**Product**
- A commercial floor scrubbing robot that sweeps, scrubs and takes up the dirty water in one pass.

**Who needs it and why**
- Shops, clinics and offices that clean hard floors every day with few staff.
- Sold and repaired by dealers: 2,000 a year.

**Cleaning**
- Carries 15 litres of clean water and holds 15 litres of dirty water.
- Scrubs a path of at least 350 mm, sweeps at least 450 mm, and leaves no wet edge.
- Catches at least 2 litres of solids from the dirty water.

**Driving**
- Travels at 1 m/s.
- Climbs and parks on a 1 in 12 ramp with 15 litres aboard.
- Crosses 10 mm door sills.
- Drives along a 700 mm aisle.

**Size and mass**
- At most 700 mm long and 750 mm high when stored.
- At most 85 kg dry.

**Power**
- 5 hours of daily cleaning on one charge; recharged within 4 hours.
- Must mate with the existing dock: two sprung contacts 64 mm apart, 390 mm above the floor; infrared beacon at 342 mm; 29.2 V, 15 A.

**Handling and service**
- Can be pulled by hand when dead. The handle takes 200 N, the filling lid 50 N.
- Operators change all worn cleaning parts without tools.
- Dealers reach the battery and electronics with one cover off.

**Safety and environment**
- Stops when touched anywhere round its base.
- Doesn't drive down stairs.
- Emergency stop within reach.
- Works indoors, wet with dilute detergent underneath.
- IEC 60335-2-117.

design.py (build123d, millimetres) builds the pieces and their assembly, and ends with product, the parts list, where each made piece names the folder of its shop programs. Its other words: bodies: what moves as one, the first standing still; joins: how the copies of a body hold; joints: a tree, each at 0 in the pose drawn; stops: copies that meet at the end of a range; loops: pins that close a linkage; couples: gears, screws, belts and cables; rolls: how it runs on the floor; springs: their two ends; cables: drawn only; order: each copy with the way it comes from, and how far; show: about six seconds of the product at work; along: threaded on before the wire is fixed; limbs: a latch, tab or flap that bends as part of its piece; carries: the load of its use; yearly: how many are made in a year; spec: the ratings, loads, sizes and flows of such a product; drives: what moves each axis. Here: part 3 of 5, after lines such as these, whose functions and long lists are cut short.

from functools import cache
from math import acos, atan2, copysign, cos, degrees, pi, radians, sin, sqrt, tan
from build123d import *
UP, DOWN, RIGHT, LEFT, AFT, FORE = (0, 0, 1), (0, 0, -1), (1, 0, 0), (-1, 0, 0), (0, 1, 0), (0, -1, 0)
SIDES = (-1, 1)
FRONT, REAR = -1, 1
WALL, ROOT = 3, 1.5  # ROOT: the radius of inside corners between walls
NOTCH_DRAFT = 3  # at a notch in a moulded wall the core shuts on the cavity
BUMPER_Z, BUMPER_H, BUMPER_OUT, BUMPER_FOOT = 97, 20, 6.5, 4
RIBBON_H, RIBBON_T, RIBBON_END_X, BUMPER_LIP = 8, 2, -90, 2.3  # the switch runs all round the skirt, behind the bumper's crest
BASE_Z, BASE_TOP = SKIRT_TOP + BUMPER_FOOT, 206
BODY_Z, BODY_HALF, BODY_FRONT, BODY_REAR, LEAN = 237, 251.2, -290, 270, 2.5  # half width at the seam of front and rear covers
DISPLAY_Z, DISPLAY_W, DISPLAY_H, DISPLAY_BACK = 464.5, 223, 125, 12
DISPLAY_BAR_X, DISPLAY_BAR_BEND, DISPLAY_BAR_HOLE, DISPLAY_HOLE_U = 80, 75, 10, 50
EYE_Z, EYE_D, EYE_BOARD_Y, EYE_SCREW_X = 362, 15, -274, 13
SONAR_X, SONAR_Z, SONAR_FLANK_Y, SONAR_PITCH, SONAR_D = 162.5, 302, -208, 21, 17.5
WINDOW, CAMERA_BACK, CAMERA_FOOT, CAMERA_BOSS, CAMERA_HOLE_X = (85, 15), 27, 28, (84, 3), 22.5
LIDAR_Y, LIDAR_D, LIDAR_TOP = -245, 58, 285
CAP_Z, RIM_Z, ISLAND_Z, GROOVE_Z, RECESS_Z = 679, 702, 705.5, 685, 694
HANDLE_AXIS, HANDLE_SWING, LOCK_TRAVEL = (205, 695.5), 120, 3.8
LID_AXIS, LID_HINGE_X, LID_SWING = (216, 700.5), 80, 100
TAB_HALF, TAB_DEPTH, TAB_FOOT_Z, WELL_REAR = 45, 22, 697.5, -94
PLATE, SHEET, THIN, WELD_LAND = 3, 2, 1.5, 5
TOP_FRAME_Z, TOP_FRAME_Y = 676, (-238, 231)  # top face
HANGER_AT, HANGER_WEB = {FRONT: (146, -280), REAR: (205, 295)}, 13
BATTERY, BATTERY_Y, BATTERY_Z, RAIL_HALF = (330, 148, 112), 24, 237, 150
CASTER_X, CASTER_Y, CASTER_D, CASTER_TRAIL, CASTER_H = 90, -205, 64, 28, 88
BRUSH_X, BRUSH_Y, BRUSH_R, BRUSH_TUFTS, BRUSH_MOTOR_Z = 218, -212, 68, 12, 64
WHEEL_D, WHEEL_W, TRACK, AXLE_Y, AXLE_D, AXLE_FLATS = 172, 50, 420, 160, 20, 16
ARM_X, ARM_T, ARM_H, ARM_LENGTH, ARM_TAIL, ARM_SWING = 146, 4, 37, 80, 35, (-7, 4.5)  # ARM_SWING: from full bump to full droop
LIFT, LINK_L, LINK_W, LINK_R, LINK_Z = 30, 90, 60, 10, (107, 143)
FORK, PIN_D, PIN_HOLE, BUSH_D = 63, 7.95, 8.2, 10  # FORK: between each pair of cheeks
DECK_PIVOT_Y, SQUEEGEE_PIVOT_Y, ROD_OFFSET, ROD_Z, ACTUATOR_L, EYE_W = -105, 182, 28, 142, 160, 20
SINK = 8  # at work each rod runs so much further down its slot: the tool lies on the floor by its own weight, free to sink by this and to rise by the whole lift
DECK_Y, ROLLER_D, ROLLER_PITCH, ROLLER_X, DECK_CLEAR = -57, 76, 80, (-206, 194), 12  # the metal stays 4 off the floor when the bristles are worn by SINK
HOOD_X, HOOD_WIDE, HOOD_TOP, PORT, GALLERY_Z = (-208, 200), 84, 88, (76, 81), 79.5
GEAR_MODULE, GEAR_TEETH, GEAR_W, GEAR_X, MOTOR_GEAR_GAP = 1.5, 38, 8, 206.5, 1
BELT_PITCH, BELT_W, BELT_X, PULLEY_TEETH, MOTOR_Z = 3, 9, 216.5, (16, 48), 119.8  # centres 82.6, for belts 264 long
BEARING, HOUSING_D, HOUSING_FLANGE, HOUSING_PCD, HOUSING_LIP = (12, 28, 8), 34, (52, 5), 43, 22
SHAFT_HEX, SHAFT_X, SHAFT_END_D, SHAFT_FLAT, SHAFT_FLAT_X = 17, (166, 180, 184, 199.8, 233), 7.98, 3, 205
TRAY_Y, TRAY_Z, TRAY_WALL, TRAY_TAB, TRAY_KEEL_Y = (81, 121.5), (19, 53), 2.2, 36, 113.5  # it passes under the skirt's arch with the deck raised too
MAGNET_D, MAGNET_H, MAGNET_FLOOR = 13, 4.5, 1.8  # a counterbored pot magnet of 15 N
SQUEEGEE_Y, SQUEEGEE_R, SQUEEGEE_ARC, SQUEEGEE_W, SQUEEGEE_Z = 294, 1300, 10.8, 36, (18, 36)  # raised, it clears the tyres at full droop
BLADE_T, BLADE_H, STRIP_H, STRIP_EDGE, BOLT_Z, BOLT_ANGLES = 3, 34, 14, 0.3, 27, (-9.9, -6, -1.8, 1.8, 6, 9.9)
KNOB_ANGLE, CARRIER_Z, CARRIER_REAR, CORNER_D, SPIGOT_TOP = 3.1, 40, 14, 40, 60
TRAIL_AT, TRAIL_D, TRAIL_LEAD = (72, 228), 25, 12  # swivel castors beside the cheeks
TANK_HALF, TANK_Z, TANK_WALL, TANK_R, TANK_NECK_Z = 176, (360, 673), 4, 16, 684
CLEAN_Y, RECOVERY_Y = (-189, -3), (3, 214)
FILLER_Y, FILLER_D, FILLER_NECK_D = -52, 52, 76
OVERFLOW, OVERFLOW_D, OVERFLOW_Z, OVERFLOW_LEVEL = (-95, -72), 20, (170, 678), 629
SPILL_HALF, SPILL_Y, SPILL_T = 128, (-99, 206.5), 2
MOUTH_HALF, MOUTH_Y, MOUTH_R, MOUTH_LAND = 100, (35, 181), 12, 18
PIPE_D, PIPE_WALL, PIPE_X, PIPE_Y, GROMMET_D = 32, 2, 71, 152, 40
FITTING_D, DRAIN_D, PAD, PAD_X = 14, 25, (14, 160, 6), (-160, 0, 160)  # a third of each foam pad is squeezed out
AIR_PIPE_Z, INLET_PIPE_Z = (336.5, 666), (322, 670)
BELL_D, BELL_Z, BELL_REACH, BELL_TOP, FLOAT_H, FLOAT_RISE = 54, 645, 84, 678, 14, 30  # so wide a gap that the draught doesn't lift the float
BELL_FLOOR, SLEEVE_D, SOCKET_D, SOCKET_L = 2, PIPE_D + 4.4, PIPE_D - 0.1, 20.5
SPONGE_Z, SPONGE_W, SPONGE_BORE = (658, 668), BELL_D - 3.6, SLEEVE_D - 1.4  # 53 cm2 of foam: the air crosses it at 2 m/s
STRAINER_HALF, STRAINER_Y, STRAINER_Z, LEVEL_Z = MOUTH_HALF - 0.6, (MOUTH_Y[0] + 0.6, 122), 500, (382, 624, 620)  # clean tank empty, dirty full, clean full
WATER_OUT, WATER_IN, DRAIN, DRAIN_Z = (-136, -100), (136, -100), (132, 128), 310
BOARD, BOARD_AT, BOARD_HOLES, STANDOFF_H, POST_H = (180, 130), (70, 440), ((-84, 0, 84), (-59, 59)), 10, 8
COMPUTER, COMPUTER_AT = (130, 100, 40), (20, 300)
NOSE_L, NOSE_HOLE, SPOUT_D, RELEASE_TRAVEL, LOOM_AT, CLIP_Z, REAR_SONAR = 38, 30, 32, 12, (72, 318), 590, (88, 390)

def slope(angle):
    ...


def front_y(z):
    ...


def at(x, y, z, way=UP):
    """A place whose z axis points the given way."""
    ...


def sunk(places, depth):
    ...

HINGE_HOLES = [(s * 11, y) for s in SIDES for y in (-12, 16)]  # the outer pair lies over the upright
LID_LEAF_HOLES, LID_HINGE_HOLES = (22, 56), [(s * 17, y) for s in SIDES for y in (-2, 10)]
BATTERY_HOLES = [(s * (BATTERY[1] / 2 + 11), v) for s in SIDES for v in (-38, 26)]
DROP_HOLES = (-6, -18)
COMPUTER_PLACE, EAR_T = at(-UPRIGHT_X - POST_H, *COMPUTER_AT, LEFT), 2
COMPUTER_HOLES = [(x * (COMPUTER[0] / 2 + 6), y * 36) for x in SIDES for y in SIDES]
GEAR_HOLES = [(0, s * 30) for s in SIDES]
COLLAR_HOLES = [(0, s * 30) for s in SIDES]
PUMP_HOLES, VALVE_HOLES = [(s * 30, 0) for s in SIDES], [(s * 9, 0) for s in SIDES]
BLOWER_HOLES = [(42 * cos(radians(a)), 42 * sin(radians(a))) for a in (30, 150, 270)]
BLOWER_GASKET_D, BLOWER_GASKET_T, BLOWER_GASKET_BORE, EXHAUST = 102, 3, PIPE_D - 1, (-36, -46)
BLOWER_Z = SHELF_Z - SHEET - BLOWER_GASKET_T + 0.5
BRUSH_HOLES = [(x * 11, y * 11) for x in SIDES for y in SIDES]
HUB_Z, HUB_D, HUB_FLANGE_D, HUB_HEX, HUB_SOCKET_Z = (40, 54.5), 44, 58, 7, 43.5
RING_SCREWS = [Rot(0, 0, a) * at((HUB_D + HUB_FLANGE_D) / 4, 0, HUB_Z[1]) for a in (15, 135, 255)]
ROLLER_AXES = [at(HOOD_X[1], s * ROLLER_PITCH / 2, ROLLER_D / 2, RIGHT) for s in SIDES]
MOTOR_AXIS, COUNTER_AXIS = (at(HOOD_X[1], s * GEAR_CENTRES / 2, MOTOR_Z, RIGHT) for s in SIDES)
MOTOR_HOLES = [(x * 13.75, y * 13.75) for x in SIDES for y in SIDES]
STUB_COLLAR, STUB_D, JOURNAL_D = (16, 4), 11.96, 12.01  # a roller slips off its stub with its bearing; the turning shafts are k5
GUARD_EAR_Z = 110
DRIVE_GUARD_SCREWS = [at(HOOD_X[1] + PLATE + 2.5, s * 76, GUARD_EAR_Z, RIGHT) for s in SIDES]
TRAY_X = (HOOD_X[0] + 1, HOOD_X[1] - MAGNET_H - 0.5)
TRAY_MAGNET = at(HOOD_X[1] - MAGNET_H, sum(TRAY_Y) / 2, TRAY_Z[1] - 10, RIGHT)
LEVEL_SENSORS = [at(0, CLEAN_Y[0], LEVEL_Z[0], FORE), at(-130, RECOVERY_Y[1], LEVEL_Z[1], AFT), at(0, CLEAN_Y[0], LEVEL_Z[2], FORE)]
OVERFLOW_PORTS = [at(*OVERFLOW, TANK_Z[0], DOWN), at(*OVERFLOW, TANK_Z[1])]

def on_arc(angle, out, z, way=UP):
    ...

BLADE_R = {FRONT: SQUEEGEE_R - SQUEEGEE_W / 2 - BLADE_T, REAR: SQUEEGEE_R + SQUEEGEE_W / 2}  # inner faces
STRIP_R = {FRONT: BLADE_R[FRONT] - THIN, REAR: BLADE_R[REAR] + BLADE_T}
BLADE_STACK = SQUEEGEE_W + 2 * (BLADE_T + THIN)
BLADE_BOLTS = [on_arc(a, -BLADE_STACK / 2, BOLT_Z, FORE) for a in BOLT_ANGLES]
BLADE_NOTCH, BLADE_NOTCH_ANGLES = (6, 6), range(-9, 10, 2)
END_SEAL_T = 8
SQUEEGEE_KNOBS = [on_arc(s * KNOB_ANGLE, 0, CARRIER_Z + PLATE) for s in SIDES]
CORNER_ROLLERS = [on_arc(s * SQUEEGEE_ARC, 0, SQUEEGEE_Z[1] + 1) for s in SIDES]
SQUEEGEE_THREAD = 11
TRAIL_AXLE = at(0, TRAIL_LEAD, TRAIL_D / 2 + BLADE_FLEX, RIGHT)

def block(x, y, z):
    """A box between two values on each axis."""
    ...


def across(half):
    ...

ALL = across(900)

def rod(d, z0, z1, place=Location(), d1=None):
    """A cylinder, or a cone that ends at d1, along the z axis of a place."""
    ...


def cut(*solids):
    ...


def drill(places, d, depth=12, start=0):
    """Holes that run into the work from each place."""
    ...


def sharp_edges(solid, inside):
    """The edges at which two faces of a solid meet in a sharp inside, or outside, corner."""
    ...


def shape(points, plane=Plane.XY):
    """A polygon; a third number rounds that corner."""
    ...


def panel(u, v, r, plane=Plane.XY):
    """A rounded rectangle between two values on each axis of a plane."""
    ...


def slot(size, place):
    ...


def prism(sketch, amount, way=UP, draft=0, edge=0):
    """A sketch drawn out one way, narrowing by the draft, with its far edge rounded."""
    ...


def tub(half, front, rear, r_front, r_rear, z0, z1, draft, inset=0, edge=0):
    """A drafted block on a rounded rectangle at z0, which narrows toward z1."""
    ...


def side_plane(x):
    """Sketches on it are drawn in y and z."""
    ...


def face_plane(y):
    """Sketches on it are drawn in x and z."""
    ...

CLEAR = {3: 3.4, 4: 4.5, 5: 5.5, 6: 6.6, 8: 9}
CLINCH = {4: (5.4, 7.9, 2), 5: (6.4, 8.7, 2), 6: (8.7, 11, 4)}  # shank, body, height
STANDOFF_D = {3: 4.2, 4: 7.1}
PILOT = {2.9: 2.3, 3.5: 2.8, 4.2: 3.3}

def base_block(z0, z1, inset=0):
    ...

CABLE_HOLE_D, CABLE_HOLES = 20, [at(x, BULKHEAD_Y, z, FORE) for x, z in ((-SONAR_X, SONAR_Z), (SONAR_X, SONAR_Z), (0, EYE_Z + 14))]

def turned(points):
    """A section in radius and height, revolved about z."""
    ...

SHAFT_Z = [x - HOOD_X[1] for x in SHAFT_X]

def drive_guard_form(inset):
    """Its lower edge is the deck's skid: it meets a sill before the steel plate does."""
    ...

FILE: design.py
def make_drive_guard():
    with BuildPart() as guard:
        add(drive_guard_form(0))
        extrude(panel(across(82.5), (GUARD_EAR_Z - 7, GUARD_EAR_Z + 7), 5, side_plane(HOOD_X[1] + PLATE)), amount=2.5)
        cut(drive_guard_form(2.2))
        drill(DRIVE_GUARD_SCREWS, CLEAR[3])
    return guard.part


def tray_form(inset):
    outline = panel((TRAY_X[0] + inset, TRAY_X[1] - inset), (TRAY_Y[0] + inset, TRAY_Y[1] - inset), 4 - inset, Plane.XY.offset(TRAY_Z[1]))
    return prism(outline, TRAY_Z[1] - TRAY_Z[0] - inset, DOWN, 1, 3.2 - inset)


def tray_notches():
    """The hood's upper lip passes through these, in front of the tray's back wall."""
    back = TRAY_Y[1] - TRAY_WALL
    return [prism(panel((x - 5, x + 5), (back - 4.4, back), 0.5, Plane.XY.offset(TRAY_Z[1] + 1)), 5.6, DOWN, NOTCH_DRAFT) for x in TRAY_X]


def tray_moulding():
    """As wide as the rollers, which lift debris between them; the rear one throws it in. The slots let the water out."""
    middle, top, keel = sum(TRAY_Y) / 2, Plane.XY.offset(TRAY_Z[1]), DECK_CLEAR + 2.5
    with BuildPart() as tray:
        add(tray_form(0))
        add(prism(panel((TRAY_X[0] - TRAY_TAB, TRAY_X[0] + 1), (TRAY_Y[0] + 1, TRAY_Y[1] - 7), 3, top), 3, DOWN, 2))
        add(prism(panel((TRAY_X[0] + 6, TRAY_X[1] - 6), (TRAY_KEEL_Y, TRAY_KEEL_Y + 2.2), 1, Plane.XY.offset(TRAY_Z[0] + 1)), TRAY_Z[0] + 1 - keel, DOWN, 2))
        add(block((TRAY_X[1] - 1, TRAY_MAGNET.position.X), (middle - 8, middle + 8), (TRAY_Z[1] - 18, TRAY_Z[1])))  # the magnet's seat
        cut(tray_form(TRAY_WALL), *tray_notches())
        drill([at(TRAY_X[0] - TRAY_TAB / 2, middle - 3, TRAY_Z[1])], 22, 3)
        cut(*[prism(slot((18, 1.6), Pos(x, middle - 4, TRAY_Z[0] - 1) * Rot(0, 0, 90)), 4) for x in range(-180, 181, 30)])
    return tray.part


def make_debris_tray():
    with BuildPart() as tray:
        add(tray_moulding())
        drill([TRAY_MAGNET], CLEAR[3], 5)
    return tray.part


def make_brush_hub():
    low, top = HUB_Z
    with BuildPart() as hub:
        turned([(2.25, HUB_SOCKET_Z - 2.5), (6.5, HUB_SOCKET_Z - 2.5), (6.8, top - 2.5), (HUB_D / 2 - 2.7, top - 2.5), (HUB_D / 2 - 2.4, low), (HUB_D / 2 - 0.2, low), (HUB_D / 2, top - 2.5), (HUB_FLANGE_D / 2, top - 2.5), (HUB_FLANGE_D / 2, top), (2.25, top)])
        drill(RING_SCREWS, 3.2, 3)
        with BuildSketch(Plane.XY.offset(HUB_SOCKET_Z)):
            RegularPolygon(HUB_HEX / 2 + 0.04, 6, major_radius=False)
        extrude(amount=top - HUB_SOCKET_Z, taper=-0.5, mode=Mode.SUBTRACT)
    return hub.part


# ================================================================ squeegee
def squeegee_form(inset):
    with BuildSketch(Plane.XY.offset(SQUEEGEE_Z[0])) as outline:
        SlotArc(Edge.make_three_point_arc(*[on_arc(a, 0, 0).position for a in (-SQUEEGEE_ARC, 0, SQUEEGEE_ARC)]), SQUEEGEE_W - 2 * inset)
    with BuildPart() as form:
        add(prism(outline.sketch, SQUEEGEE_Z[1] - SQUEEGEE_Z[0] - inset, UP, 1 + inset / 3))
        chamfer(form.edges().group_by(Axis.Z)[-1], 1.5 - inset / 6)
    return form.part.solid()


def squeegee_casting():
    top, pads = SQUEEGEE_Z[1], sunk(SQUEEGEE_KNOBS, PLATE) + CORNER_ROLLERS
    with BuildPart() as casting:
        add([squeegee_form(0), rod(PIPE_D, top - 1, SPIGOT_TOP, d1=PIPE_D - 1)])
        cut(squeegee_form(WALL), rod(PIPE_D - 6, top - WALL - 1, SPIGOT_TOP, d1=PIPE_D - 7.4))
        for pad in pads:
            level = top - 1 - pad.position.Z
            add([rod(11, level, 0, pad, 10.6), rod(10.6, level, -SQUEEGEE_THREAD, pad, 9.6)])
            cut(rod(3.9, 0, -SQUEEGEE_THREAD, pad, 3.3))
    return casting.part


def make_squeegee_body():
    with BuildPart() as body:
        add(squeegee_casting())
        drill(sunk(SQUEEGEE_KNOBS, PLATE) + CORNER_ROLLERS, 5, SQUEEGEE_THREAD)
        drill(BLADE_BOLTS, CLEAR[4], BLADE_STACK)
    return body.part


def curved_strip(r, t, z0, z1, notched=False, edge=0):
    with BuildPart() as strip:
        plane = Plane(on_arc(-SQUEEGEE_ARC, -SQUEEGEE_R, 0, RIGHT))
        section = panel((r, r + t), (z0, z1), edge, plane) if edge else shape([(r, z0), (r + t, z0), (r + t, z1), (r, z1)], plane)
        revolve(section, Axis((0, -SQUEEGEE_R, 0), DOWN), 2 * SQUEEGEE_ARC)
        drill(BLADE_BOLTS, CLEAR[4], BLADE_STACK + 1, -1)
        if notched:  # these let the water into the suction channel
            cut(*[block(across(BLADE_NOTCH[0] / 2), across(40), (-1, BLADE_NOTCH[1])).moved(on_arc(a, 0, 0)) for a in BLADE_NOTCH_ANGLES])
    return strip.part


def make_front_blade():
    return curved_strip(BLADE_R[FRONT], BLADE_T, 0, BLADE_H, notched=True)


def make_rear_blade():
    return curved_strip(BLADE_R[REAR], BLADE_T, 0, BLADE_H)


def make_front_strip():
    return curved_strip(STRIP_R[FRONT], THIN, BOLT_Z - STRIP_H / 2, BOLT_Z + STRIP_H / 2, edge=STRIP_EDGE)

def make_rear_strip():
    return curved_strip(STRIP_R[REAR], THIN, BOLT_Z - STRIP_H / 2, BOLT_Z + STRIP_H / 2, edge=STRIP_EDGE)


def end_seal_outline():
    half, (low, top) = SQUEEGEE_W / 2, SQUEEGEE_Z
    side = [(half, 0), (half, low), (half - WALL + 0.1, low), (half - WALL - 0.4, top - WALL - 1), (half - WALL - 1.4, top - WALL)]
    return side + [(-y, z) for y, z in side[::-1]]


def make_end_seal():
    """Shuts an end of the suction channel, so that the air comes in through the front blade's notches."""
    with BuildPart() as seal:
        extrude(shape(end_seal_outline()), amount=END_SEAL_T)
    return seal.part


def make_corner_roller():
    r = CORNER_D / 2
    with BuildPart() as roller:
        turned([(3.1, 0.2), (r - 0.2, 0.2, ROOT + WALL), (r, 10), (r - 3, 10), (r - 3.2, 3.2, ROOT), (6.2, 3.2, ROOT), (6, 5.8), (3.1, 5.8)])
    return roller.part


# ================================================================ tanks and air path
def tank_form(y, inset):
    """A rounded box with two grooves round it that keep its walls flat under water and vacuum."""
    low, top = TANK_Z[0] + inset, TANK_Z[1] - inset
    with BuildPart() as form:
        add(tub(TANK_HALF, *y, TANK_R, TANK_R, low, top, 0, inset))
        fillet(form.edges().group_by(Axis.Z)[0] + form.edges().group_by(Axis.Z)[-1], 8 - inset)
        for z in (465, 570):
            half, ramp = 20 + inset * slope(15), 14
            waist = [tub(TANK_HALF, *y, TANK_R, TANK_R, z + s * half, z + s * (half - ramp), 30, inset) for s in SIDES]
            waist.append(tub(TANK_HALF, *y, TANK_R, TANK_R, z - half, z + half, 0, inset + ramp * slope(30)))
            cut(block(ALL, ALL, (z - half, z + half)).cut(*waist))
    return form.part.solid()


def necked(y, neck, inset):
    with BuildPart() as form:
        add([tank_form(y, inset), neck])
        fillet(form.faces().filter_by(Plane.XY).sort_by(Axis.Z)[-2].inner_wires()[0].edges(), 2.5 + inset)
    return form.part.solid()


def clean_form(inset):
    with BuildSketch(Plane.XY.offset(TANK_Z[1] - 6)) as neck:
        with Locations((0, FILLER_Y)):
            Circle(FILLER_NECK_D / 2 - inset)
    return necked(CLEAN_Y, prism(neck.sketch, TANK_NECK_Z - TANK_Z[1] + 6 - inset, UP, 0, 6 - inset), inset)


def recovery_form(inset):
    return necked(RECOVERY_Y, tub(MOUTH_HALF, *MOUTH_Y, MOUTH_R, MOUTH_R, TANK_Z[1] - 6, TANK_NECK_Z - inset, 0, inset - MOUTH_LAND - 1, 5 - inset), inset)


def make_clean_tank():
    with BuildPart() as tank:
        add(clean_form(0))
        cut(clean_form(TANK_WALL))
        drill([at(0, FILLER_Y, TANK_NECK_Z)], FILLER_D, 6)
        drill([at(*p, TANK_Z[0], DOWN) for p in (WATER_OUT, WATER_IN)] + LEVEL_SENSORS[::2], FITTING_D, 6)
        drill(OVERFLOW_PORTS, OVERFLOW_D + 5, 6)
    return tank.part


def make_recovery_tank():
    with BuildPart() as tank:
        add(recovery_form(0))
        cut(recovery_form(TANK_WALL), tub(MOUTH_HALF, *MOUTH_Y, MOUTH_R, MOUTH_R, TANK_NECK_Z - 6, TANK_NECK_Z + 1, 0))
        drill([at(s * PIPE_X, PIPE_Y, TANK_Z[0], DOWN) for s in SIDES], GROMMET_D, 6)
        drill([at(*DRAIN, TANK_Z[0], DOWN)], DRAIN_D, 6)
        drill([LEVEL_SENSORS[1]], FITTING_D, 6)
    return tank.part


def spill_form(z0, z1, inset, draft):
    return tub(SPILL_HALF, *SPILL_Y, 12, 12, z0, z1, draft, inset)


def spill_notch():
    """Under the cap's finger well."""
    return prism(panel(across(TAB_HALF + WALL + 2), (SPILL_Y[0] - 4, SPILL_Y[0] + 7), 1, Plane.XY.offset(RECESS_Z)), RECESS_Z - GROOVE_Z + WALL, DOWN, 3)


def spill_holes():
    """Each grips its neck or pipe."""
    rounds = [rod(d - 0.6, -1, SPILL_T + 1, at(*p, TOP_FRAME_Z)) for p, d in (((0, FILLER_Y), FILLER_NECK_D), (OVERFLOW, OVERFLOW_D))]
    return [*rounds, tub(MOUTH_HALF, *MOUTH_Y, MOUTH_R, MOUTH_R, TOP_FRAME_Z - 1, TOP_FRAME_Z + SPILL_T + 1, 0, -MOUTH_LAND - 0.7)]


def make_spill_tray():
    """Shuts the hatch off from the inside of the body. What is spilt runs down the overflow pipe."""
    with BuildPart() as tray:
        add(spill_form(TOP_FRAME_Z, RECESS_Z - WALL, 0, -1))
        cut(spill_form(TOP_FRAME_Z + SPILL_T, RECESS_Z, WALL, -2), spill_notch(), *spill_holes())
    return tray.part


def make_foam_pad():
    with BuildPart() as pad:
        extrude(panel(across(PAD[0] / 2), across(PAD[1] / 2), 3), amount=PAD[2])
    return pad.part


def make_filler_cap():
    r = FILLER_D / 2
    with BuildPart() as cap:
        turned([(0.8, 0), (r - 3, 0), (r - 2.7, -9), (r - 0.6, -9), (r + 0.8, -6), (r + 0.3, -4.8), (r + 0.3, 0), (r + 7, 0), (r + 7, 3), (0.8, 3)])  # the pinhole vents the tank
        add(prism(panel(across(22), (4, 7), 1, Plane.XY.offset(3)), 9, UP, 2))
    return cap.part


GASKET_T, GASKET_SHUT, GASKET_BAND = 5, 3.5, (7, 14)  # free, and as the vacuum squeezes it (3 kPa on the lid are 120 N); the band lies so far out from the mouth


def make_tank_gasket():
    with BuildPart() as gasket:
        add(tub(MOUTH_HALF, *MOUTH_Y, MOUTH_R, MOUTH_R, 0, GASKET_T, 0, -GASKET_BAND[1]))
        cut(tub(MOUTH_HALF, *MOUTH_Y, MOUTH_R, MOUTH_R, 0, GASKET_T, 0, -GASKET_BAND[0]))
    return gasket.part


def make_tank_lid():
    """Its shroud turns what the inlet pipe throws up into the strainer. Lugs in the mouth and in the strainer keep it on its seal."""
    shroud = lambda d: slot((56 + d, d), at(PIPE_X, PIPE_Y - 28, 0) * Rot(0, 0, 90))
    with BuildPart() as lid:
        add(tub(MOUTH_HALF, *MOUTH_Y, MOUTH_R, MOUTH_R, 0, WALL, 2, 1 - MOUTH_LAND))
        add(prism(shroud(44), 21, DOWN, 1))
        cut(prism(slot((56 + 39, 39), at(PIPE_X, PIPE_Y - 28, -21) * Rot(0, 0, 90)), 21, UP, 1))
        add(prism(panel((30 - PIPE_X, PIPE_X - 30), (MOUTH_Y[1] - 2.4, MOUTH_Y[1] - 0.4), 0.6), 7, DOWN, 1.5))
        add([prism(panel((s * (MOUTH_HALF - 2.4), s * (MOUTH_HALF - 0.4)), (PIPE_Y - 24, PIPE_Y - 14), 0.6), 7, DOWN, 1.5) for s in SIDES])
        side, front = STRAINER_HALF - 2.4, STRAINER_Y[0] + 2.4
        add([prism(panel((s * (side - 2), s * side), (front + 14, front + 24), 0.6), 9, DOWN, 1.5) for s in SIDES])
        add([prism(panel((s * 50, s * 75), (front, front + 2), 0.6), 9, DOWN, 1.5) for s in SIDES])
        add(prism(panel(across(40), (106, 108.4), 0.8, Plane.XY.offset(WALL)), 10, UP, 1.5))  # grip
        fillet(sharp_edges(lid.part, inside=True), ROOT)
    return lid.part


def strainer_form(inset):
    return tub(STRAINER_HALF, *STRAINER_Y, 11.5, 11.5, TANK_NECK_Z + 2, STRAINER_Z + inset, 1, inset, 5 - inset)


def strainer_mouth():
    return tub(24.5, STRAINER_Y[1] - 14.5, STRAINER_Y[1] + 9, 2, 2, TANK_NECK_Z + 3, TANK_NECK_Z - 21, NOTCH_DRAFT).moved(Pos(PIPE_X - 0.5, 0))


def make_strainer():
    with BuildPart() as strainer:
        add([strainer_form(0), tub(MOUTH_HALF + 5.5, MOUTH_Y[0] - 5.5, STRAINER_Y[1] - 12, 17, 3, TANK_NECK_Z + 2, TANK_NECK_Z, 0)])
        cut(strainer_form(2))
        cut(strainer_mouth())
        cut(*[prism(slot((56, 3), at(x, sum(STRAINER_Y) / 2, STRAINER_Z - 1) * Rot(0, 0, 90)), 4) for x in range(-80, 81, 8)])
    return strainer.part


PIPE_LEAD_IN, OVERFLOW_HOLE_D, OVERFLOW_HOLE = 1, 10, at(0, 0, OVERFLOW_LEVEL - OVERFLOW_Z[0], RIGHT)


def pipe(d, z):
    """Its lower end is chamfered to enter grommets and seals."""
    r, length = d / 2, z[1] - z[0]
    turned([(r - PIPE_WALL, 0), (r - PIPE_LEAD_IN, 0), (r, 3 * PIPE_LEAD_IN), (r, length), (r - PIPE_WALL, length)])


def make_air_pipe():
    with BuildPart() as tube:
        pipe(PIPE_D, AIR_PIPE_Z)
    return tube.part


def make_inlet_pipe():
    with BuildPart() as tube:
        pipe(PIPE_D, INLET_PIPE_Z)
    return tube.part


def make_overflow_pipe():
    """Its cross hole vents the clean tank and limits the level; it ends under the chassis, ahead of the squeegee."""
    with BuildPart() as tube:
        pipe(OVERFLOW_D, OVERFLOW_Z)
        cut(rod(OVERFLOW_HOLE_D, -OVERFLOW_D, OVERFLOW_D, OVERFLOW_HOLE))
    return tube.part


def bell_plan(z, inset):
    return slot((BELL_REACH + BELL_D - 2 * inset, BELL_D - 2 * inset), Pos(BELL_REACH / 2, 0, z - BELL_Z))


def bell_moulding():
    """A filter box on the air pipe. Air enters between two seats, which the float shuts together when the tank is full, and rises through the sponge."""
    r, bore, sleeve = BELL_D / 2, PIPE_D / 2, SLEEVE_D / 2
    floor, stop, (bed, crown) = BELL_FLOOR, SOCKET_L - 0.5, (z - BELL_Z for z in SPONGE_Z)
    with BuildPart() as bell:
        add(prism(bell_plan(BELL_TOP, 0), BELL_TOP - BELL_Z - floor, DOWN, 0.6))
        add(rod(BELL_D - 0.8, 0, floor + 1, d1=BELL_D - 0.7))
        cut(prism(bell_plan(BELL_TOP, 1.8), BELL_TOP - BELL_Z - floor - 2, DOWN, 0.6), rod(BELL_D - 4.8, 0, floor + 2))
        ribs = [panel(u, v, 0.3, Plane.XY.offset(floor + 1)) for u, v in ((across(0.8), across(r - 1.4)), ((1.4 - r, BELL_REACH + r - 1.4), across(0.8)))]
        add([prism(rib, bed - floor - 1, UP, 1) for rib in ribs])
        cut(rod(SLEEVE_D - 1, 0, bed))
        turned([(bore + 0.3, 0), (sleeve, 0), (sleeve, floor + 1), (sleeve - 0.3, crown), (bore - PIPE_WALL, crown), (bore - PIPE_WALL, stop), (bore - 0.5, stop), (bore - 0.3, 2)])
    return bell.part


def make_float_bell():
    with BuildPart() as bell:
        add(bell_moulding())
        cut(rod(SOCKET_D, 0, SOCKET_L), rod(SOCKET_D, SOCKET_L, SOCKET_L + 2, d1=SOCKET_D - 4 * slope(59)))
    return bell.part


def make_filter_cover():
    """Pushed into the bell; its rim holds the sponge down."""
    with BuildPart() as cover:
        add(prism(bell_plan(BELL_TOP, -1), 2, UP, 2))
        add(prism(bell_plan(BELL_TOP, 1.76), BELL_TOP - SPONGE_Z[1], DOWN, 0.6))
        cut(prism(bell_plan(SPONGE_Z[1], 3.4), BELL_TOP - SPONGE_Z[1], UP, 1))
    return cover.part


def make_float():
    with BuildPart() as ring:
        turned([(PIPE_D / 2 + 0.4, FLOAT_H), (BELL_D / 2 + 0.5, FLOAT_H), (BELL_D / 2, 0, 3), (PIPE_D / 2 + 0.8, 0)])
    return ring.part


def make_sponge():
    with BuildPart() as sponge:
        extrude(bell_plan(BELL_Z, (BELL_D - SPONGE_W) / 2), amount=SPONGE_Z[1] - SPONGE_Z[0])
        cut(rod(SPONGE_BORE, 0, SPONGE_Z[1] - SPONGE_Z[0]))
    return sponge.part


def make_blower_gasket():
    with BuildPart() as gasket:
        add(rod(BLOWER_GASKET_D, 0, BLOWER_GASKET_T))
        drill([at(0, 0, BLOWER_GASKET_T)], BLOWER_GASKET_BORE)
        drill([at(x, y, BLOWER_GASKET_T) for x, y in BLOWER_HOLES], CLEAR[4])
    return gasket.part


def make_controller_board():
    with BuildPart() as board:
        extrude(panel(across(BOARD[0] / 2), across(BOARD[1] / 2), 3), amount=1.6)
        drill([at(x, y, 1.6) for x in BOARD_HOLES[0] for y in BOARD_HOLES[1]], 3.2)
    return board.part


# ================================================================ standard parts
def hexagon(flats, z0, z1):
    with BuildSketch(Plane.XY.offset(z0)) as outline:
        RegularPolygon(flats / 2, 6, major_radius=False)
    return prism(outline.sketch, z1 - z0)


def ring(bore, outside, z0, z1):
    return rod(outside, z0, z1) - rod(bore, z0, z1)


def unit(*solids, less=()):
    """A bought part, drawn by its outside."""
    with BuildPart() as part:
        add(list(solids))
        if less:
            cut(*less)
    return part.part


def brick(w, d, z0, z1, r=3, x=0, y=0):
    return prism(panel((x - w / 2, x + w / 2), (y - d / 2, y + d / 2), r, Plane.XY.offset(z0)), z1 - z0)


def taps(points, d, z0, z1):
    return [rod(d, z0, z1, Pos(x, y)) for x, y in points]


@cache
def standard(name):
    """Screws bear on z = 0 and point down; nuts stand on it."""
    kind, size = name.split()
    d, length = (*(float(n) for n in size.lstrip("M").split("x")), 0)[:2]
    key = {3: 2, 4: 2.5, 5: 3, 6: 4, 8: 5}.get(d)
    with BuildPart() as part:
        if kind == "ISO7380":
            r, k = {3: 5.7, 4: 7.6, 5: 9.5, 6: 10.5, 8: 14}[d] / 2, 0.55 * d
            turned([(0, -length), (d / 2 - 0.4, -length), (d / 2, 0.4 - length), (d / 2, 0), (r, 0), (r, 0.15 * k), (0.75 * r, 0.7 * k), (0.42 * r, k), (0, k)])
            cut(hexagon(key, 0.4 * k, k))
        elif kind == "ISO4762":
            turned([(0, -length), (d / 2 - 0.4, -length), (d / 2, 0.4 - length), (d / 2, 0), (0.75 * d + 0.5, 0), (0.75 * d + 0.5, 0.9 * d), (0.65 * d + 0.5, d), (0, d)])
            cut(hexagon(0.75 * d, 0.45 * d, d))
        elif kind == "TAPPING":
            r, k = 0.95 * d, 0.83 * d
            turned([(0, -length), (0.1 * d, -length), (d / 2, 0.8 * d - length), (d / 2, 0), (r, 0), (r, 0.58 * k), (0.66 * r, k), (0, k)])
            cut(block(across(0.45 * d), across(0.1 * d), (0.4 * k, k)), block(across(0.1 * d), across(0.45 * d), (0.4 * k, k)))
        elif kind == "ISO4026":
            turned([(0, -length), (0.38 * d, -length), (d / 2, 0.12 * d - length), (d / 2, 0), (0, 0)])
            cut(hexagon(d / 2, -1.95, 0))
        elif kind == "ISO10511":
            flats, height, whole = {3: (5.5, 2.4, 4), 4: (7, 3.2, 5), 6: (10, 5.2, 7), 12: (18, 10.8, 14.4)}[d]
            add([hexagon(flats, 0, height), rod(0.9 * flats, height, whole)])
            cut(rod(d, 0, 2 * d))
        elif kind == "DIN315":
            wing = [(3.6, 1.9), (7.6, 4.8), (10, 9.2), (6.8, 10.4), (3, 5.2)]
            add([rod(8, 0, 5.2, d1=6.4), prism(shape(wing + [(-x, z) for x, z in wing[::-1]], face_plane(0.8)), 1.6, FORE)])
            cut(rod(d, 0, 11))
        elif kind == "CLINCH":
            shank, body, height = CLINCH[d]
            turned([(d / 2, -0.9), (shank / 2, -0.9), (shank / 2, 0), (body / 2, 0), (body / 2, height), (d / 2, height)])
        elif kind == "STANDOFF":
            add(ring(d, STANDOFF_D[d], 0, length))
        elif kind == "ISO2338":
            turned([(0, 0), (0.4 * d, 0), (d / 2, 0.1 * d), (d / 2, length - 0.1 * d), (0.4 * d, length), (0, length)])
        elif kind == "MAGNET":
            add(rod(d, 0, length))
        elif kind == "ORING":
            Torus((d + length) / 2, length / 2)
        elif kind == "DIN6799":
            add(ring(d, 2 * d, 0, 0.9))
            cut(block((0, 9), across(0.42 * d), (0, 1)))
    return part.part


def make_inner_ring():
    return unit(ring(BEARING[0], 17.1, 0, BEARING[2]))


def make_outer_ring():
    return unit(ring(17.2, BEARING[1], 0, BEARING[2]))


def make_bush():
    return unit(ring(8, BUSH_D, -4, 0), ring(8, 15, 0, 1))


def make_knob():
    lobes = [rod(9, 8, 18, Pos(16 * cos(radians(a)), 16 * sin(radians(a)))) for a in range(0, 360, 60)]
    return unit(rod(5, -12, 0), rod(13, 0, 9), rod(30, 9, 18), less=lobes)


def make_brush_knob():
    """Holds a side brush on its shaft; it is undone by hand from below."""
    lobes = [rod(6, 4, 12, Pos(12 * cos(radians(a)), 12 * sin(radians(a)))) for a in range(0, 360, 60)]
    return unit(rod(4, -10, 0), rod(10, 0, 4), rod(22, 4, 12), less=lobes)


def make_diamond_pin():
    """Its head is relieved toward the round dowel."""
    relief = shape([(0, -2.4), (1.6, 0), (0, 2.4), (-1.6, 0)], Plane.XY.offset(HOUSING_FLANGE[1]))
    head = prism(relief, PLATE) & rod(3.99, 0, 8)  # g6
    return unit(standard("ISO2338 4x8"), less=[rod(5, HOUSING_FLANGE[1], 8) - head])


def make_tray_magnet():
    return unit(ring(3, MAGNET_D, 0, MAGNET_H), less=[rod(6, MAGNET_FLOOR, MAGNET_H)])


def make_shoulder_screw():
    return unit(rod(5, -9.5, 0), rod(6, 0, 6), rod(10, 6, 10), less=[hexagon(3, 7.5, 10)])


# ================================================================ bought running gear
AXLE_END = ARM_X - LINK_W / 2 - 2 - TRACK / 2


def make_hub_stator():
    flats = [block(ALL, (s * AXLE_FLATS / 2, s * 20), (AXLE_END, -WHEEL_W / 2 - 4)) for s in SIDES]
    return unit(rod(AXLE_D, AXLE_END, -WHEEL_W / 2 + 4), rod(120, -WHEEL_W / 2 + 4, WHEEL_W / 2 - 6), brick(34, 20, AXLE_END - 16, AXLE_END), less=flats)  # the box on its end takes the leads and the brake's release cable


def make_hub_rotor():
    w = WHEEL_W / 2
    with BuildPart() as rotor:
        turned([(10.05, -w + 1), (68, -w + 1), (68, w - 1), (60, w - 1), (56, w - 2.5), (20, w - 2.5), (18, w), (0, w), (0, w - 5.8), (60.3, w - 5.8), (60.3, 3.8 - w), (10.05, 3.8 - w)])
    return rotor.part


def make_tyre():
    with BuildPart() as tyre:
        turned([(68, -WHEEL_W / 2), (WHEEL_D / 2, -WHEEL_W / 2, 9), (WHEEL_D / 2, WHEEL_W / 2, 9), (68, WHEEL_W / 2)])
    return tyre.part


def make_caster_stem():
    return unit(rod(12, CASTER_H, CASTER_H + 21), rod(42, CASTER_H - 6, CASTER_H), rod(14, CASTER_H - 13, CASTER_H - 6), rod(26, CASTER_H - 16, CASTER_H - 13))


def make_caster_fork():
    axle, crown = at(0, CASTER_TRAIL, CASTER_D / 2, RIGHT), CASTER_H - 6.1
    leg = [(-18, crown - 6), (20, crown - 6), (CASTER_TRAIL + 9, CASTER_D / 2 + 2), (CASTER_TRAIL + 7, CASTER_D / 2 - 9, 6), (CASTER_TRAIL - 9, CASTER_D / 2 - 9, 6), (-18, crown - 22)]
    with BuildPart() as fork:
        add([rod(46, crown - 6.8, crown), rod(8, -17, 17, axle)])
        for s in SIDES:
            add(prism(shape(leg, side_plane(s * 14.5)), 2, (s, 0, 0)))
            add([rod(44, s * 12.2, s * 14.5, axle, 20), rod(12, s * 16.5, s * 20, axle)])  # thread guard and axle nut
            add([block((9, 20.5), across(0.6), (s * 12.6, s * 14)).moved(axle * Rot(0, 0, a)) for a in range(15, 360, 36)])
        cut(rod(14.1, crown - 7, crown), rod(27, crown - 11, crown - 6.8))
    return fork.part


def make_caster_wheel():
    return unit(ring(8.1, 54, -12, 12))


def make_caster_tyre():
    with BuildPart() as tyre:
        turned([(27, -11.5), (CASTER_D / 2, -11.5, 4), (CASTER_D / 2, 11.5, 4), (27, 11.5)])
    return tyre.part


def make_trail_stem():
    return unit(rod(6, CARRIER_Z, CARRIER_Z + 11), rod(20, CARRIER_Z - 3, CARRIER_Z), rod(8, CARRIER_Z - 7, CARRIER_Z - 3), rod(13, CARRIER_Z - 8.5, CARRIER_Z - 7))


def make_trail_fork():
    crown, axle = CARRIER_Z - 3.1, TRAIL_AXLE.position.Z
    leg = [(-8, crown - 2), (8, crown - 2), (TRAIL_LEAD + 6, axle + 1), (TRAIL_LEAD + 4, axle - 5, 3), (TRAIL_LEAD - 5, axle - 5, 3)]
    legs = [prism(shape(leg, side_plane(s * 7)), 1.5, (s, 0, 0)) for s in SIDES]
    return unit(rod(24, crown - 3.8, crown), *legs, rod(5, -9.5, 9.5, TRAIL_AXLE), less=[rod(8.1, crown - 4, crown)])


def make_trail_wheel():
    with BuildPart() as wheel:
        turned([(2.55, -6.8), (TRAIL_D / 2, -6.8, 3), (TRAIL_D / 2, 6.8, 3), (2.55, 6.8)])
    return wheel.part


def make_brush_motor():
    z = BRUSH_MOTOR_Z + PLATE
    return unit(rod(37, z, z + 28), rod(34, z + 28, z + 72), rod(12, z - 5, z), less=[rod(8.06, z - 5, z + 12), *taps(BRUSH_HOLES, 3, z, z + 7)])


def make_brush_shaft():
    return unit(rod(8, HUB_Z[1] + 1, BRUSH_MOTOR_Z + PLATE + 11.9), hexagon(HUB_HEX, HUB_SOCKET_Z, HUB_Z[1] + 1), less=[rod(4, HUB_SOCKET_Z, HUB_SOCKET_Z + 10)])


def make_bristle_ring():
    # The tufts are 5 longer than drawn and bend on the floor over a third of each turn
    low, top = HUB_Z[0] + 2, HUB_Z[1] - 2.5

    def tuft(r, z, d):
        points = [(r + (0.65 if k % 2 else 1) * 0.62 * d * cos(k * pi / 7), (0.65 if k % 2 else 1) * d / 2 * sin(k * pi / 7), z) for k in range(14)]
        return Wire.make_polygon(points)

    bundle = Solid.make_loft([tuft(BRUSH_R - 6.2, 0, 10), tuft(25, low + 3, 6)], ruled=True)
    return unit(rod(HUB_FLANGE_D, low, top), *[bundle.rotate(Axis.Z, k * 360 / BRUSH_TUFTS) for k in range(BRUSH_TUFTS)], less=[rod(HUB_D + 0.3, low, top), *[rod(PILOT[2.9], 0, -11, place) for place in RING_SCREWS]])


def make_actuator():
    eye = rod(PIN_D + 0.05, -20, 20, at(0, 0, 0, RIGHT))
    lug = prism(shape([(-10, -13), (10, -13), (10, 10, 9), (-10, 10, 9)], side_plane(-EYE_W / 2)), EYE_W, RIGHT)
    bore = [rod(20.06, -116, -100), rod(23, -100, -92 + SINK + LIFT)]
    return unit(lug, brick(38, 70, -36, -12, 16, y=-17), rod(28, -116, -36), rod(32, -65, -36, Pos(0, -34)), less=[eye, *bore])


def make_actuator_rod():
    return unit(rod(20, -ACTUATOR_L - 10, SINK - 100), rod(22.8, SINK - 100, SINK - 92), less=[rod(PIN_D + 0.05, -20, 20, at(0, 0, -ACTUATOR_L, RIGHT))])


def make_roller_motor():
    body = brick(57, 57, -20, 0, 12), rod(56, -92, -20), ring(18, 25, 0, 2)
    return unit(*body, less=[rod(12.06, -88, 0), rod(29, -80, -22), *taps(MOTOR_HOLES, 4, -8, 0)])


def make_roller_rotor():
    return unit(rod(12, -87.9, -0.1), rod(28, -79.9, -22.1), rod(SHAFT_END_D, -0.1, SHAFT_Z[-1]), less=[block(ALL, (SHAFT_FLAT, 9), (SHAFT_FLAT_X - HOOD_X[1], 99))])


BELT_Z = BELT_X - HOOD_X[1]
PULLEY_R = [teeth * BELT_PITCH / (2 * pi) - 0.38 for teeth in PULLEY_TEETH]
SET_SCREWS = [at(0, SHAFT_FLAT + 5, z, AFT) for z in (BELT_Z + BELT_W + 4.8, BELT_Z - 5.5)]


def pulley(k, *solids):
    teeth, r = PULLEY_TEETH[k], PULLEY_R[k]
    with BuildSketch(Plane.XY.offset(BELT_Z - 1)) as toothed:
        Circle(r)
        with PolarLocations(r - 0.3, teeth):
            Circle(0.9, mode=Mode.SUBTRACT)
    return unit(prism(toothed.sketch, BELT_W + 2), *solids, less=[rod(8, -1, 40), rod(3, -5, 5, SET_SCREWS[k])])


def make_small_pulley():
    return pulley(0, rod(19, GEAR_X + GEAR_W - HOOD_X[1], BELT_Z - 1), rod(18, BELT_Z + BELT_W + 1, SHAFT_Z[-1] + 0.3))


def make_large_pulley():
    return pulley(1, rod(16.5, 0, BELT_Z - 1))


def make_belt():
    """About the large pulley's axis, with the small one along +x."""
    span = (MOTOR_AXIS.position - ROLLER_AXES[0].position).length

    def loop(out):
        small, large = (r + out for r in PULLEY_R)
        c = (large - small) / span
        s = sqrt(1 - c * c)
        with BuildSketch(Plane.XY.offset(BELT_Z)) as outline:
            with BuildLine():
                a = ThreePointArc((large * c, large * s), (-large, 0), (large * c, -large * s))
                b = ThreePointArc((span + small * c, -small * s), (span + small, 0), (span + small * c, small * s))
                Line(a @ 1, b @ 0)
                Line(b @ 1, a @ 0)
            make_face()
        return prism(outline.sketch, BELT_W)

    return unit(loop(1.3), less=[loop(0.02)])


def make_roller():
    low, high = (x - HOOD_X[1] for x in ROLLER_X)
    with BuildSketch(Plane.XY.offset(low)) as rows:
        Circle(ROLLER_D / 2)
        with PolarLocations(0, 16, start_angle=11.25):
            Polygon((21, -1.4), (40, -3.4), (40, 3.4), (21, 1.4), align=None, mode=Mode.SUBTRACT)
    seat = HOOD_X[0] + STUB_COLLAR[1] + BEARING[2] - HOOD_X[1]
    hollow = [rod(HOUSING_D + 2, SHAFT_Z[1], high), rod(HOUSING_D + 2, high - 4, high, d1=HOUSING_D + 5), rod(SHAFT_HEX - 1, SHAFT_Z[1] - 4, SHAFT_Z[1], d1=SHAFT_HEX + 7)]  # lead-ins
    hollow += [hexagon(SHAFT_HEX + 0.15, SHAFT_Z[0] - 0.8, SHAFT_Z[1]), rod(BEARING[1] - 0.08, low, seat), rod(22, seat, seat + 6)]
    return unit(prism(rows.sketch, high - low), less=hollow)


def hinge_base(knuckle, lug, width, whole, base, foot, screws, hole):
    """The fixed leaf of a bought hinge about the x axis; the moving leaf's lug lands on its pad."""
    axis = at(0, 0, 0, RIGHT)
    ear = [(-lug + 0.3, base[0]), (lug - 0.3, base[0]), (lug - 0.3, lug - 0.3, lug - 0.8), (-lug + 0.3, lug - 0.3, lug - 0.8)]
    cheeks = [prism(shape(ear, side_plane(s * (width / 2 + 0.15))), (whole - width) / 2 - 0.15, (s, 0, 0)) for s in SIDES]
    pad = block(across(width / 2 + 0.15), (knuckle + 0.3, lug + 0.8), (base[1], 0))
    return unit(block(across(whole / 2), foot, base), *cheeks, pad, rod(knuckle * 0.8, -whole / 2 + 1, whole / 2 - 1, axis), less=taps(screws, hole, *base))


def hinge_leaf(knuckle, lug, width, swing, tongue, screw_ys, hole, wide):
    axis = at(0, 0, 0, RIGHT)
    sector = prism(shape([(0, 0), (30 * cos(radians(swing)), 30 * sin(radians(swing))), (-30, 30), (-30, tongue[0]), (-knuckle * 0.8, tongue[0]), (-knuckle * 0.8, 0)], side_plane(-width / 2)), width, RIGHT)
    crest = sector & (rod(2 * lug, -width, width, axis) + block(ALL, (-lug - 1, 0), (tongue[0], 0)))
    blade = block(across(width / 2), (-screw_ys[-1] - 6, -knuckle - 0.3), tongue) + block(across(wide / 2), (-screw_ys[-1] - 6, 8 - screw_ys[0]), tongue)
    return unit(rod(2 * knuckle, -width / 2, width / 2, axis), crest, blade, less=[rod(knuckle * 0.8 + 0.06, -width, width, axis), *taps([(0, -y) for y in screw_ys], hole, *tongue)])


LOCK_W, LOCK_T, LOCK_Y, LOCK_THUMB = 8, 4.6, (11, 24.5), 3.5


def make_handle_hinge():
    """Behind its knuckle stands the guide of the lock bolt."""
    z, half = TOP_FRAME_Z - HANDLE_AXIS[1], LOCK_W / 2 + 0.1
    guide = block(across(8.3), (LOCK_Y[0] - 0.3, LOCK_Y[1] + 1.5), (z, 4))
    ways = [block(across(half), (0, LOCK_Y[0] - 0.3), (-11, 0)), block(across(half), (0, LOCK_Y[1]), (-LOCK_T - 0.05, 0)), block(across(half), (LOCK_Y[1] - LOCK_THUMB - LOCK_TRAVEL, LOCK_Y[1]), (0, 4))]
    return unit(hinge_base(7, 9.5, 18, 31, (z, z + 5), (-17, LOCK_Y[1] + 1.5), HINGE_HOLES, 5), guide, less=ways)


def make_handle_bolt():
    """Pushed forward over the tooth of the raised leaf, it keeps the handle from folding."""
    return unit(block(across(LOCK_W / 2), LOCK_Y, (-LOCK_T, -0.05)), block(across(LOCK_W / 2), (LOCK_Y[1] - LOCK_THUMB, LOCK_Y[1]), (-0.05, 8)))


def make_handle_leaf():
    tooth = rod(21, *across(LOCK_W / 2), at(0, 0, 0, RIGHT)) & block(ALL, (3, 11), (-11, -LOCK_T - 0.05))
    return unit(hinge_leaf(7, 9.5, 18, HANDLE_SWING, (-6.5, -1.5), (28, 72), CLEAR[4], 23), tooth.rotate(Axis.X, HANDLE_SWING))


def make_lid_hinge():
    z = RECESS_Z - LID_AXIS[1]
    return unit(hinge_base(3.5, 5.5, 12, 24, (z, z + 2.5), (-2.5, 15), (), 0), *[block((s * 6.2, s * 22), (-7, 15), (z, z + 2.5)) for s in SIDES], less=taps(LID_HINGE_HOLES, CLEAR[4], z, z + 2.5))


def make_lid_leaf():
    return hinge_leaf(3.5, 5.5, 12, LID_SWING, (-6, -3), LID_LEAF_HOLES, 3.2, 12)


# ================================================================ bought sensors, electrics and plumbing
def make_display():
    holes = [(x * DISPLAY_BAR_X, s * DISPLAY_HOLE_U) for x in SIDES for s in SIDES]
    return unit(brick(DISPLAY_W, DISPLAY_H, -WALL, 0, 1.5), brick(DISPLAY_W + 12, DISPLAY_H + 16, -DISPLAY_BACK, -WALL), brick(24, 8, -DISPLAY_BACK - 4, -DISPLAY_BACK, 1, y=60), less=taps(holes, 3, -DISPLAY_BACK, -DISPLAY_BACK + 5.5))


def make_depth_camera():
    nose = prism(slot((WINDOW[0] - 0.4, WINDOW[1] - 0.4), Pos(0, 0, -WALL)), WALL - 0.2)
    glass = prism(slot((WINDOW[0] - 4, WINDOW[1] - 4), Pos(0, 0, -1.2)), 2)
    lenses = taps([(-29, 0), (-2, 0), (19, 0), (31, 0)], 6, -2.2, 0)
    return unit(nose, prism(slot((90, 16), Pos(0, 0, -CAMERA_BACK)), CAMERA_BACK - WALL), less=[glass, *lenses, *taps([(s * CAMERA_HOLE_X, 0) for s in SIDES], 3, -CAMERA_BACK, 6 - CAMERA_BACK)])


def make_eye():
    tip = EYE_BOARD_Y - front_y(EYE_Z) + 0.8
    return unit(rod(EYE_D, 0, tip), brick(34, 20, -1.6, 0, 2), brick(8, 5, -5, -1.6, 0.5), less=[rod(9, tip - 1.5, tip), rod(4, tip - 2.5, tip), *taps([(s * EYE_SCREW_X, 0) for s in SIDES], 3.2, -1.6, 0)])


SONAR_CANS = [(s * SONAR_PITCH / 2, 0) for s in SIDES]


def make_sonar():
    return unit(*taps(SONAR_CANS, SONAR_D, -8, 2.3), brick(42, 20, -9.6, -8, 4), brick(10, 6, -14, -9.6, 0.5), less=taps(SONAR_CANS, 13.5, 0.5, 2.3))


def make_sonar_mesh():
    return unit(rod(13.5, 0.5, 1.8))


def make_lidar():
    low, step = BASE_TOP + 2, BODY_Z + 5
    return unit(rod(LIDAR_D - 2, low, step, d1=LIDAR_D + 1), brick(60, 60, step, LIDAR_TOP, 8), less=taps([(x * 17, y * 17) for x in SIDES for y in SIDES], 3, LIDAR_TOP - 8, LIDAR_TOP))


def make_drop_sensor():
    holes = [rod(3, HANGER_WEB - 7, HANGER_WEB, at(0, 0, z, RIGHT)) for z in DROP_HOLES]
    return unit(brick(2 * HANGER_WEB, 14, -24, 0, 2), less=[*holes, *taps([(s * 6, 0) for s in SIDES], 8, -1, 0)])

def make_level_sensor():
    return unit(rod(FITTING_D + 1, -TANK_WALL, 0), rod(FITTING_D + 3, -TANK_WALL, -TANK_WALL - 3, d1=FITTING_D - 1), rod(8, -TANK_WALL - 3, -TANK_WALL - 7, d1=1), rod(FITTING_D + 8, 0, 3), rod(10, 3, 8))


def make_reed_switch():
    return unit(brick(10, 28, 0, 5, 2))


def make_ribbon_switch():
    low, top = BUMPER_Z - RIBBON_H / 2, BUMPER_Z + RIBBON_H / 2
    return unit(base_block(low, top, -RIBBON_T), less=[base_block(low - 1, top + 1), block((RIBBON_END_X + 5, RIBBON_END_X + 9), (0, 400), ALL)])


def make_light_strip():
    return unit(block(across(160), across(5), (0, 0.8)), *[block((x - 2.5, x + 2.5), across(2.5), (0.8, 2.2)) for x in range(-150, 151, 20)])


def make_speaker():
    return unit(rod(50, -7.5, 2), rod(30, 2, 16), brick(72, 10, 0, 2, 4), less=[rod(44, -7.5, -2, d1=16), *taps([(s * 31, 0) for s in SIDES], 3.8, 0, 2)])


def make_battery():
    """A rack module: flange, grip and plugs are on its outer end."""
    length, w, h = BATTERY
    grip = block((-20, 60), (-42, -30), (0, 28)) - block((-10, 50), ALL, (0, 20))
    return unit(brick(w, h, -length, 0, 6), brick(w + 40, h, 0, PLATE, 4), grip, brick(104, 24, 0, 22, 3, y=16), less=taps(BATTERY_HOLES, CLEAR[5], 0, PLATE))


def make_computer():
    w, h, t = COMPUTER
    fins = [block((x - 1.5, x + 1.5), ALL, (t - 9, t)) for x in range(-54, 55, 6)]
    return unit(brick(w, h, 0, t, 4), brick(w + 24, h - 12, 0, EAR_T), less=[*fins, *taps(COMPUTER_HOLES, CLEAR[4], 0, EAR_T)])


def switchgear(width, *solids):
    """Each stands on a foot with two ears."""
    return unit(brick(width, 72, 0, EAR_T), *solids, less=taps(GEAR_HOLES, CLEAR[4], 0, EAR_T))


def make_main_fuse():
    return switchgear(30, brick(30, 48, 0, 26))


def make_contactor():
    return switchgear(26, brick(40, 44, 0, 42, 8))


def make_power_block():
    return switchgear(56, brick(56, 48, 0, 32))


def make_dock_relay():
    return switchgear(20, brick(32, 32, 0, 30))


def make_roller_driver():
    return switchgear(110, brick(110, 48, 0, 32))


def make_bus_hub():
    return switchgear(30, brick(72, 40, 0, 22))


def barb(d, z0, z1, place=Location()):
    return rod(d, z0, z1, place), rod(d * 0.66, z0, z1, place)


def make_pump():
    ports = [barb(7, 15, 32, at(s * 12 - 28, 0, -24, AFT)) for s in SIDES]
    return unit(brick(76, 36, -8, 0), brick(44, 44, -46, -4, 6, x=-28), rod(38, -6, 48, at(0, 0, -26, RIGHT)), *[p[0] for p in ports], less=[*[p[1] for p in ports], *taps(PUMP_HOLES, 4, -8, 0)])


def make_water_valve():
    port = barb(7, -30, 30, at(0, 0, -46, RIGHT))
    return unit(brick(30, 28, -36, 0), brick(26, 20, -54, -36), port[0], less=[port[1], *taps(VALVE_HOLES, 4, -8, 0)])


EXHAUST_PORT = at(EXHAUST[0], 0, EXHAUST[1], AFT)


def make_blower():
    hollow = [rod(PIPE_D + 6, AIR_PIPE_Z[0] - BLOWER_Z, 0), rod(28, -30, -15), rod(84, -56, -30), rod(26, 0, 62, EXHAUST_PORT), *taps(BLOWER_HOLES, 4, -9, 0)]
    return unit(rod(104, -66, 0), rod(66, -104, -66), rod(30, 0, 62, EXHAUST_PORT), less=hollow)  # the air pipe stands on the shoulder in its wide inlet; the gasket's lip seals on the pipe


def make_silencer():
    return unit(rod(34, 50, 62), rod(46, 62, 110), less=[rod(29.2, 50, 62), rod(26, 62, 110)])


def pipe_grommet(bore, hole):
    return unit(rod(hole + 0.6, 0, TANK_WALL), rod(hole + 6, -3, 0), rod(hole + 3, TANK_WALL, TANK_WALL + 3, d1=hole - 2), less=[rod(bore - 0.6, -3, 8)])


def make_grommet():
    return pipe_grommet(PIPE_D, GROMMET_D)


def make_overflow_grommet():
    return pipe_grommet(OVERFLOW_D, OVERFLOW_D + 5)


def make_pipe_clamp():
    return unit(rod(50, -10, 0), brick(14, 72, -7, 0, 6), less=[rod(PIPE_D, -10, 0), *taps(COLLAR_HOLES, 4, -7, 0)])


def make_cable_grommet():
    d = CABLE_HOLE_D
    return unit(rod(d + 0.2, -SHEET, 0), rod(d + 5, 0, 1.5), rod(d + 2, -SHEET, -SHEET - 1.5, d1=d - 1), less=[rod(d - 5, -4, 2)])


def make_tank_fitting():
    d = FITTING_D
    return unit(rod(d + 1.2, 0, TANK_WALL), rod(d + 3, TANK_WALL, TANK_WALL + 3, d1=d - 1), rod(d + 8, -3, 0), rod(7, -22, -3), less=[rod(4.9, -22, 8)])


def elbow(outside, bore, up, back):
    """One leg runs up the z axis, the other along y."""
    leg = at(0, 0, 0, AFT)
    return [rod(outside, -outside / 2, up), rod(outside - 0.4, 0, back, leg)], [rod(bore, 2 - outside / 2, up), rod(bore - 0.4, 0, back, leg)]


def make_drain_fitting():
    """Welded under the tank's floor, so that the tank drains dry."""
    rise = TANK_Z[0] - DRAIN_Z
    solids, bores = elbow(DRAIN_D + 5, DRAIN_D, rise, 36)
    return unit(*solids, rod(DRAIN_D + 17, rise - 3, rise), less=bores)


def make_deck_inlet():
    return unit(rod(5, -4, 0), hexagon(8, 0, 4), rod(6.5, 4, 15), less=[rod(3, -4, 15)])


def panel_part(*solids, less=()):
    """Each of the rear fittings has a flange and an M22 x 1 neck."""
    return unit(rod(28, 0, 3), rod(22, -12, 0), *solids, less=less)


def make_panel_nut():
    return unit(hexagon(26, 0, 4), less=[rod(22, 0, 4)])


def make_stop_button():
    with BuildPart() as head:
        turned([(0, 3), (8, 3), (8, 11), (18, 11), (18, 18, 4), (0, 21)])
    return panel_part(head.part, rod(20, -32, -12))


def make_key_switch():
    return panel_part(rod(19, -30, -12), less=[block(across(1), across(5), (-5, 3))])


def make_charge_socket():
    return panel_part(rod(19, -28, -12), rod(24, 3, 7), less=[rod(16, -6, 7)])


def make_dock_receiver():
    return panel_part(rod(18, 3, 8, d1=14), rod(19, -24, -12))


def make_water_filter():
    ports = [barb(7, -52, -68, Pos(0, s * 6)) for s in SIDES]
    return panel_part(rod(26, 3, NOSE_L + 10), rod(21, -52, -12), *[p[0] for p in ports], less=[rod(16, -52, NOSE_L), *[p[1] for p in ports]])


def make_fill_port():
    return panel_part(rod(24, 3, NOSE_L), rod(16, NOSE_L, NOSE_L + 10), rod(18, -26, -12), rod(7, -42, -26), less=[rod(4.6, -42, NOSE_L + 10)])


def make_release_body():
    return panel_part(rod(20, 3, NOSE_L), rod(20, -32, -12), less=[rod(8.06, 0, NOSE_L), rod(13, -RELEASE_TRAVEL - 4, 0)])
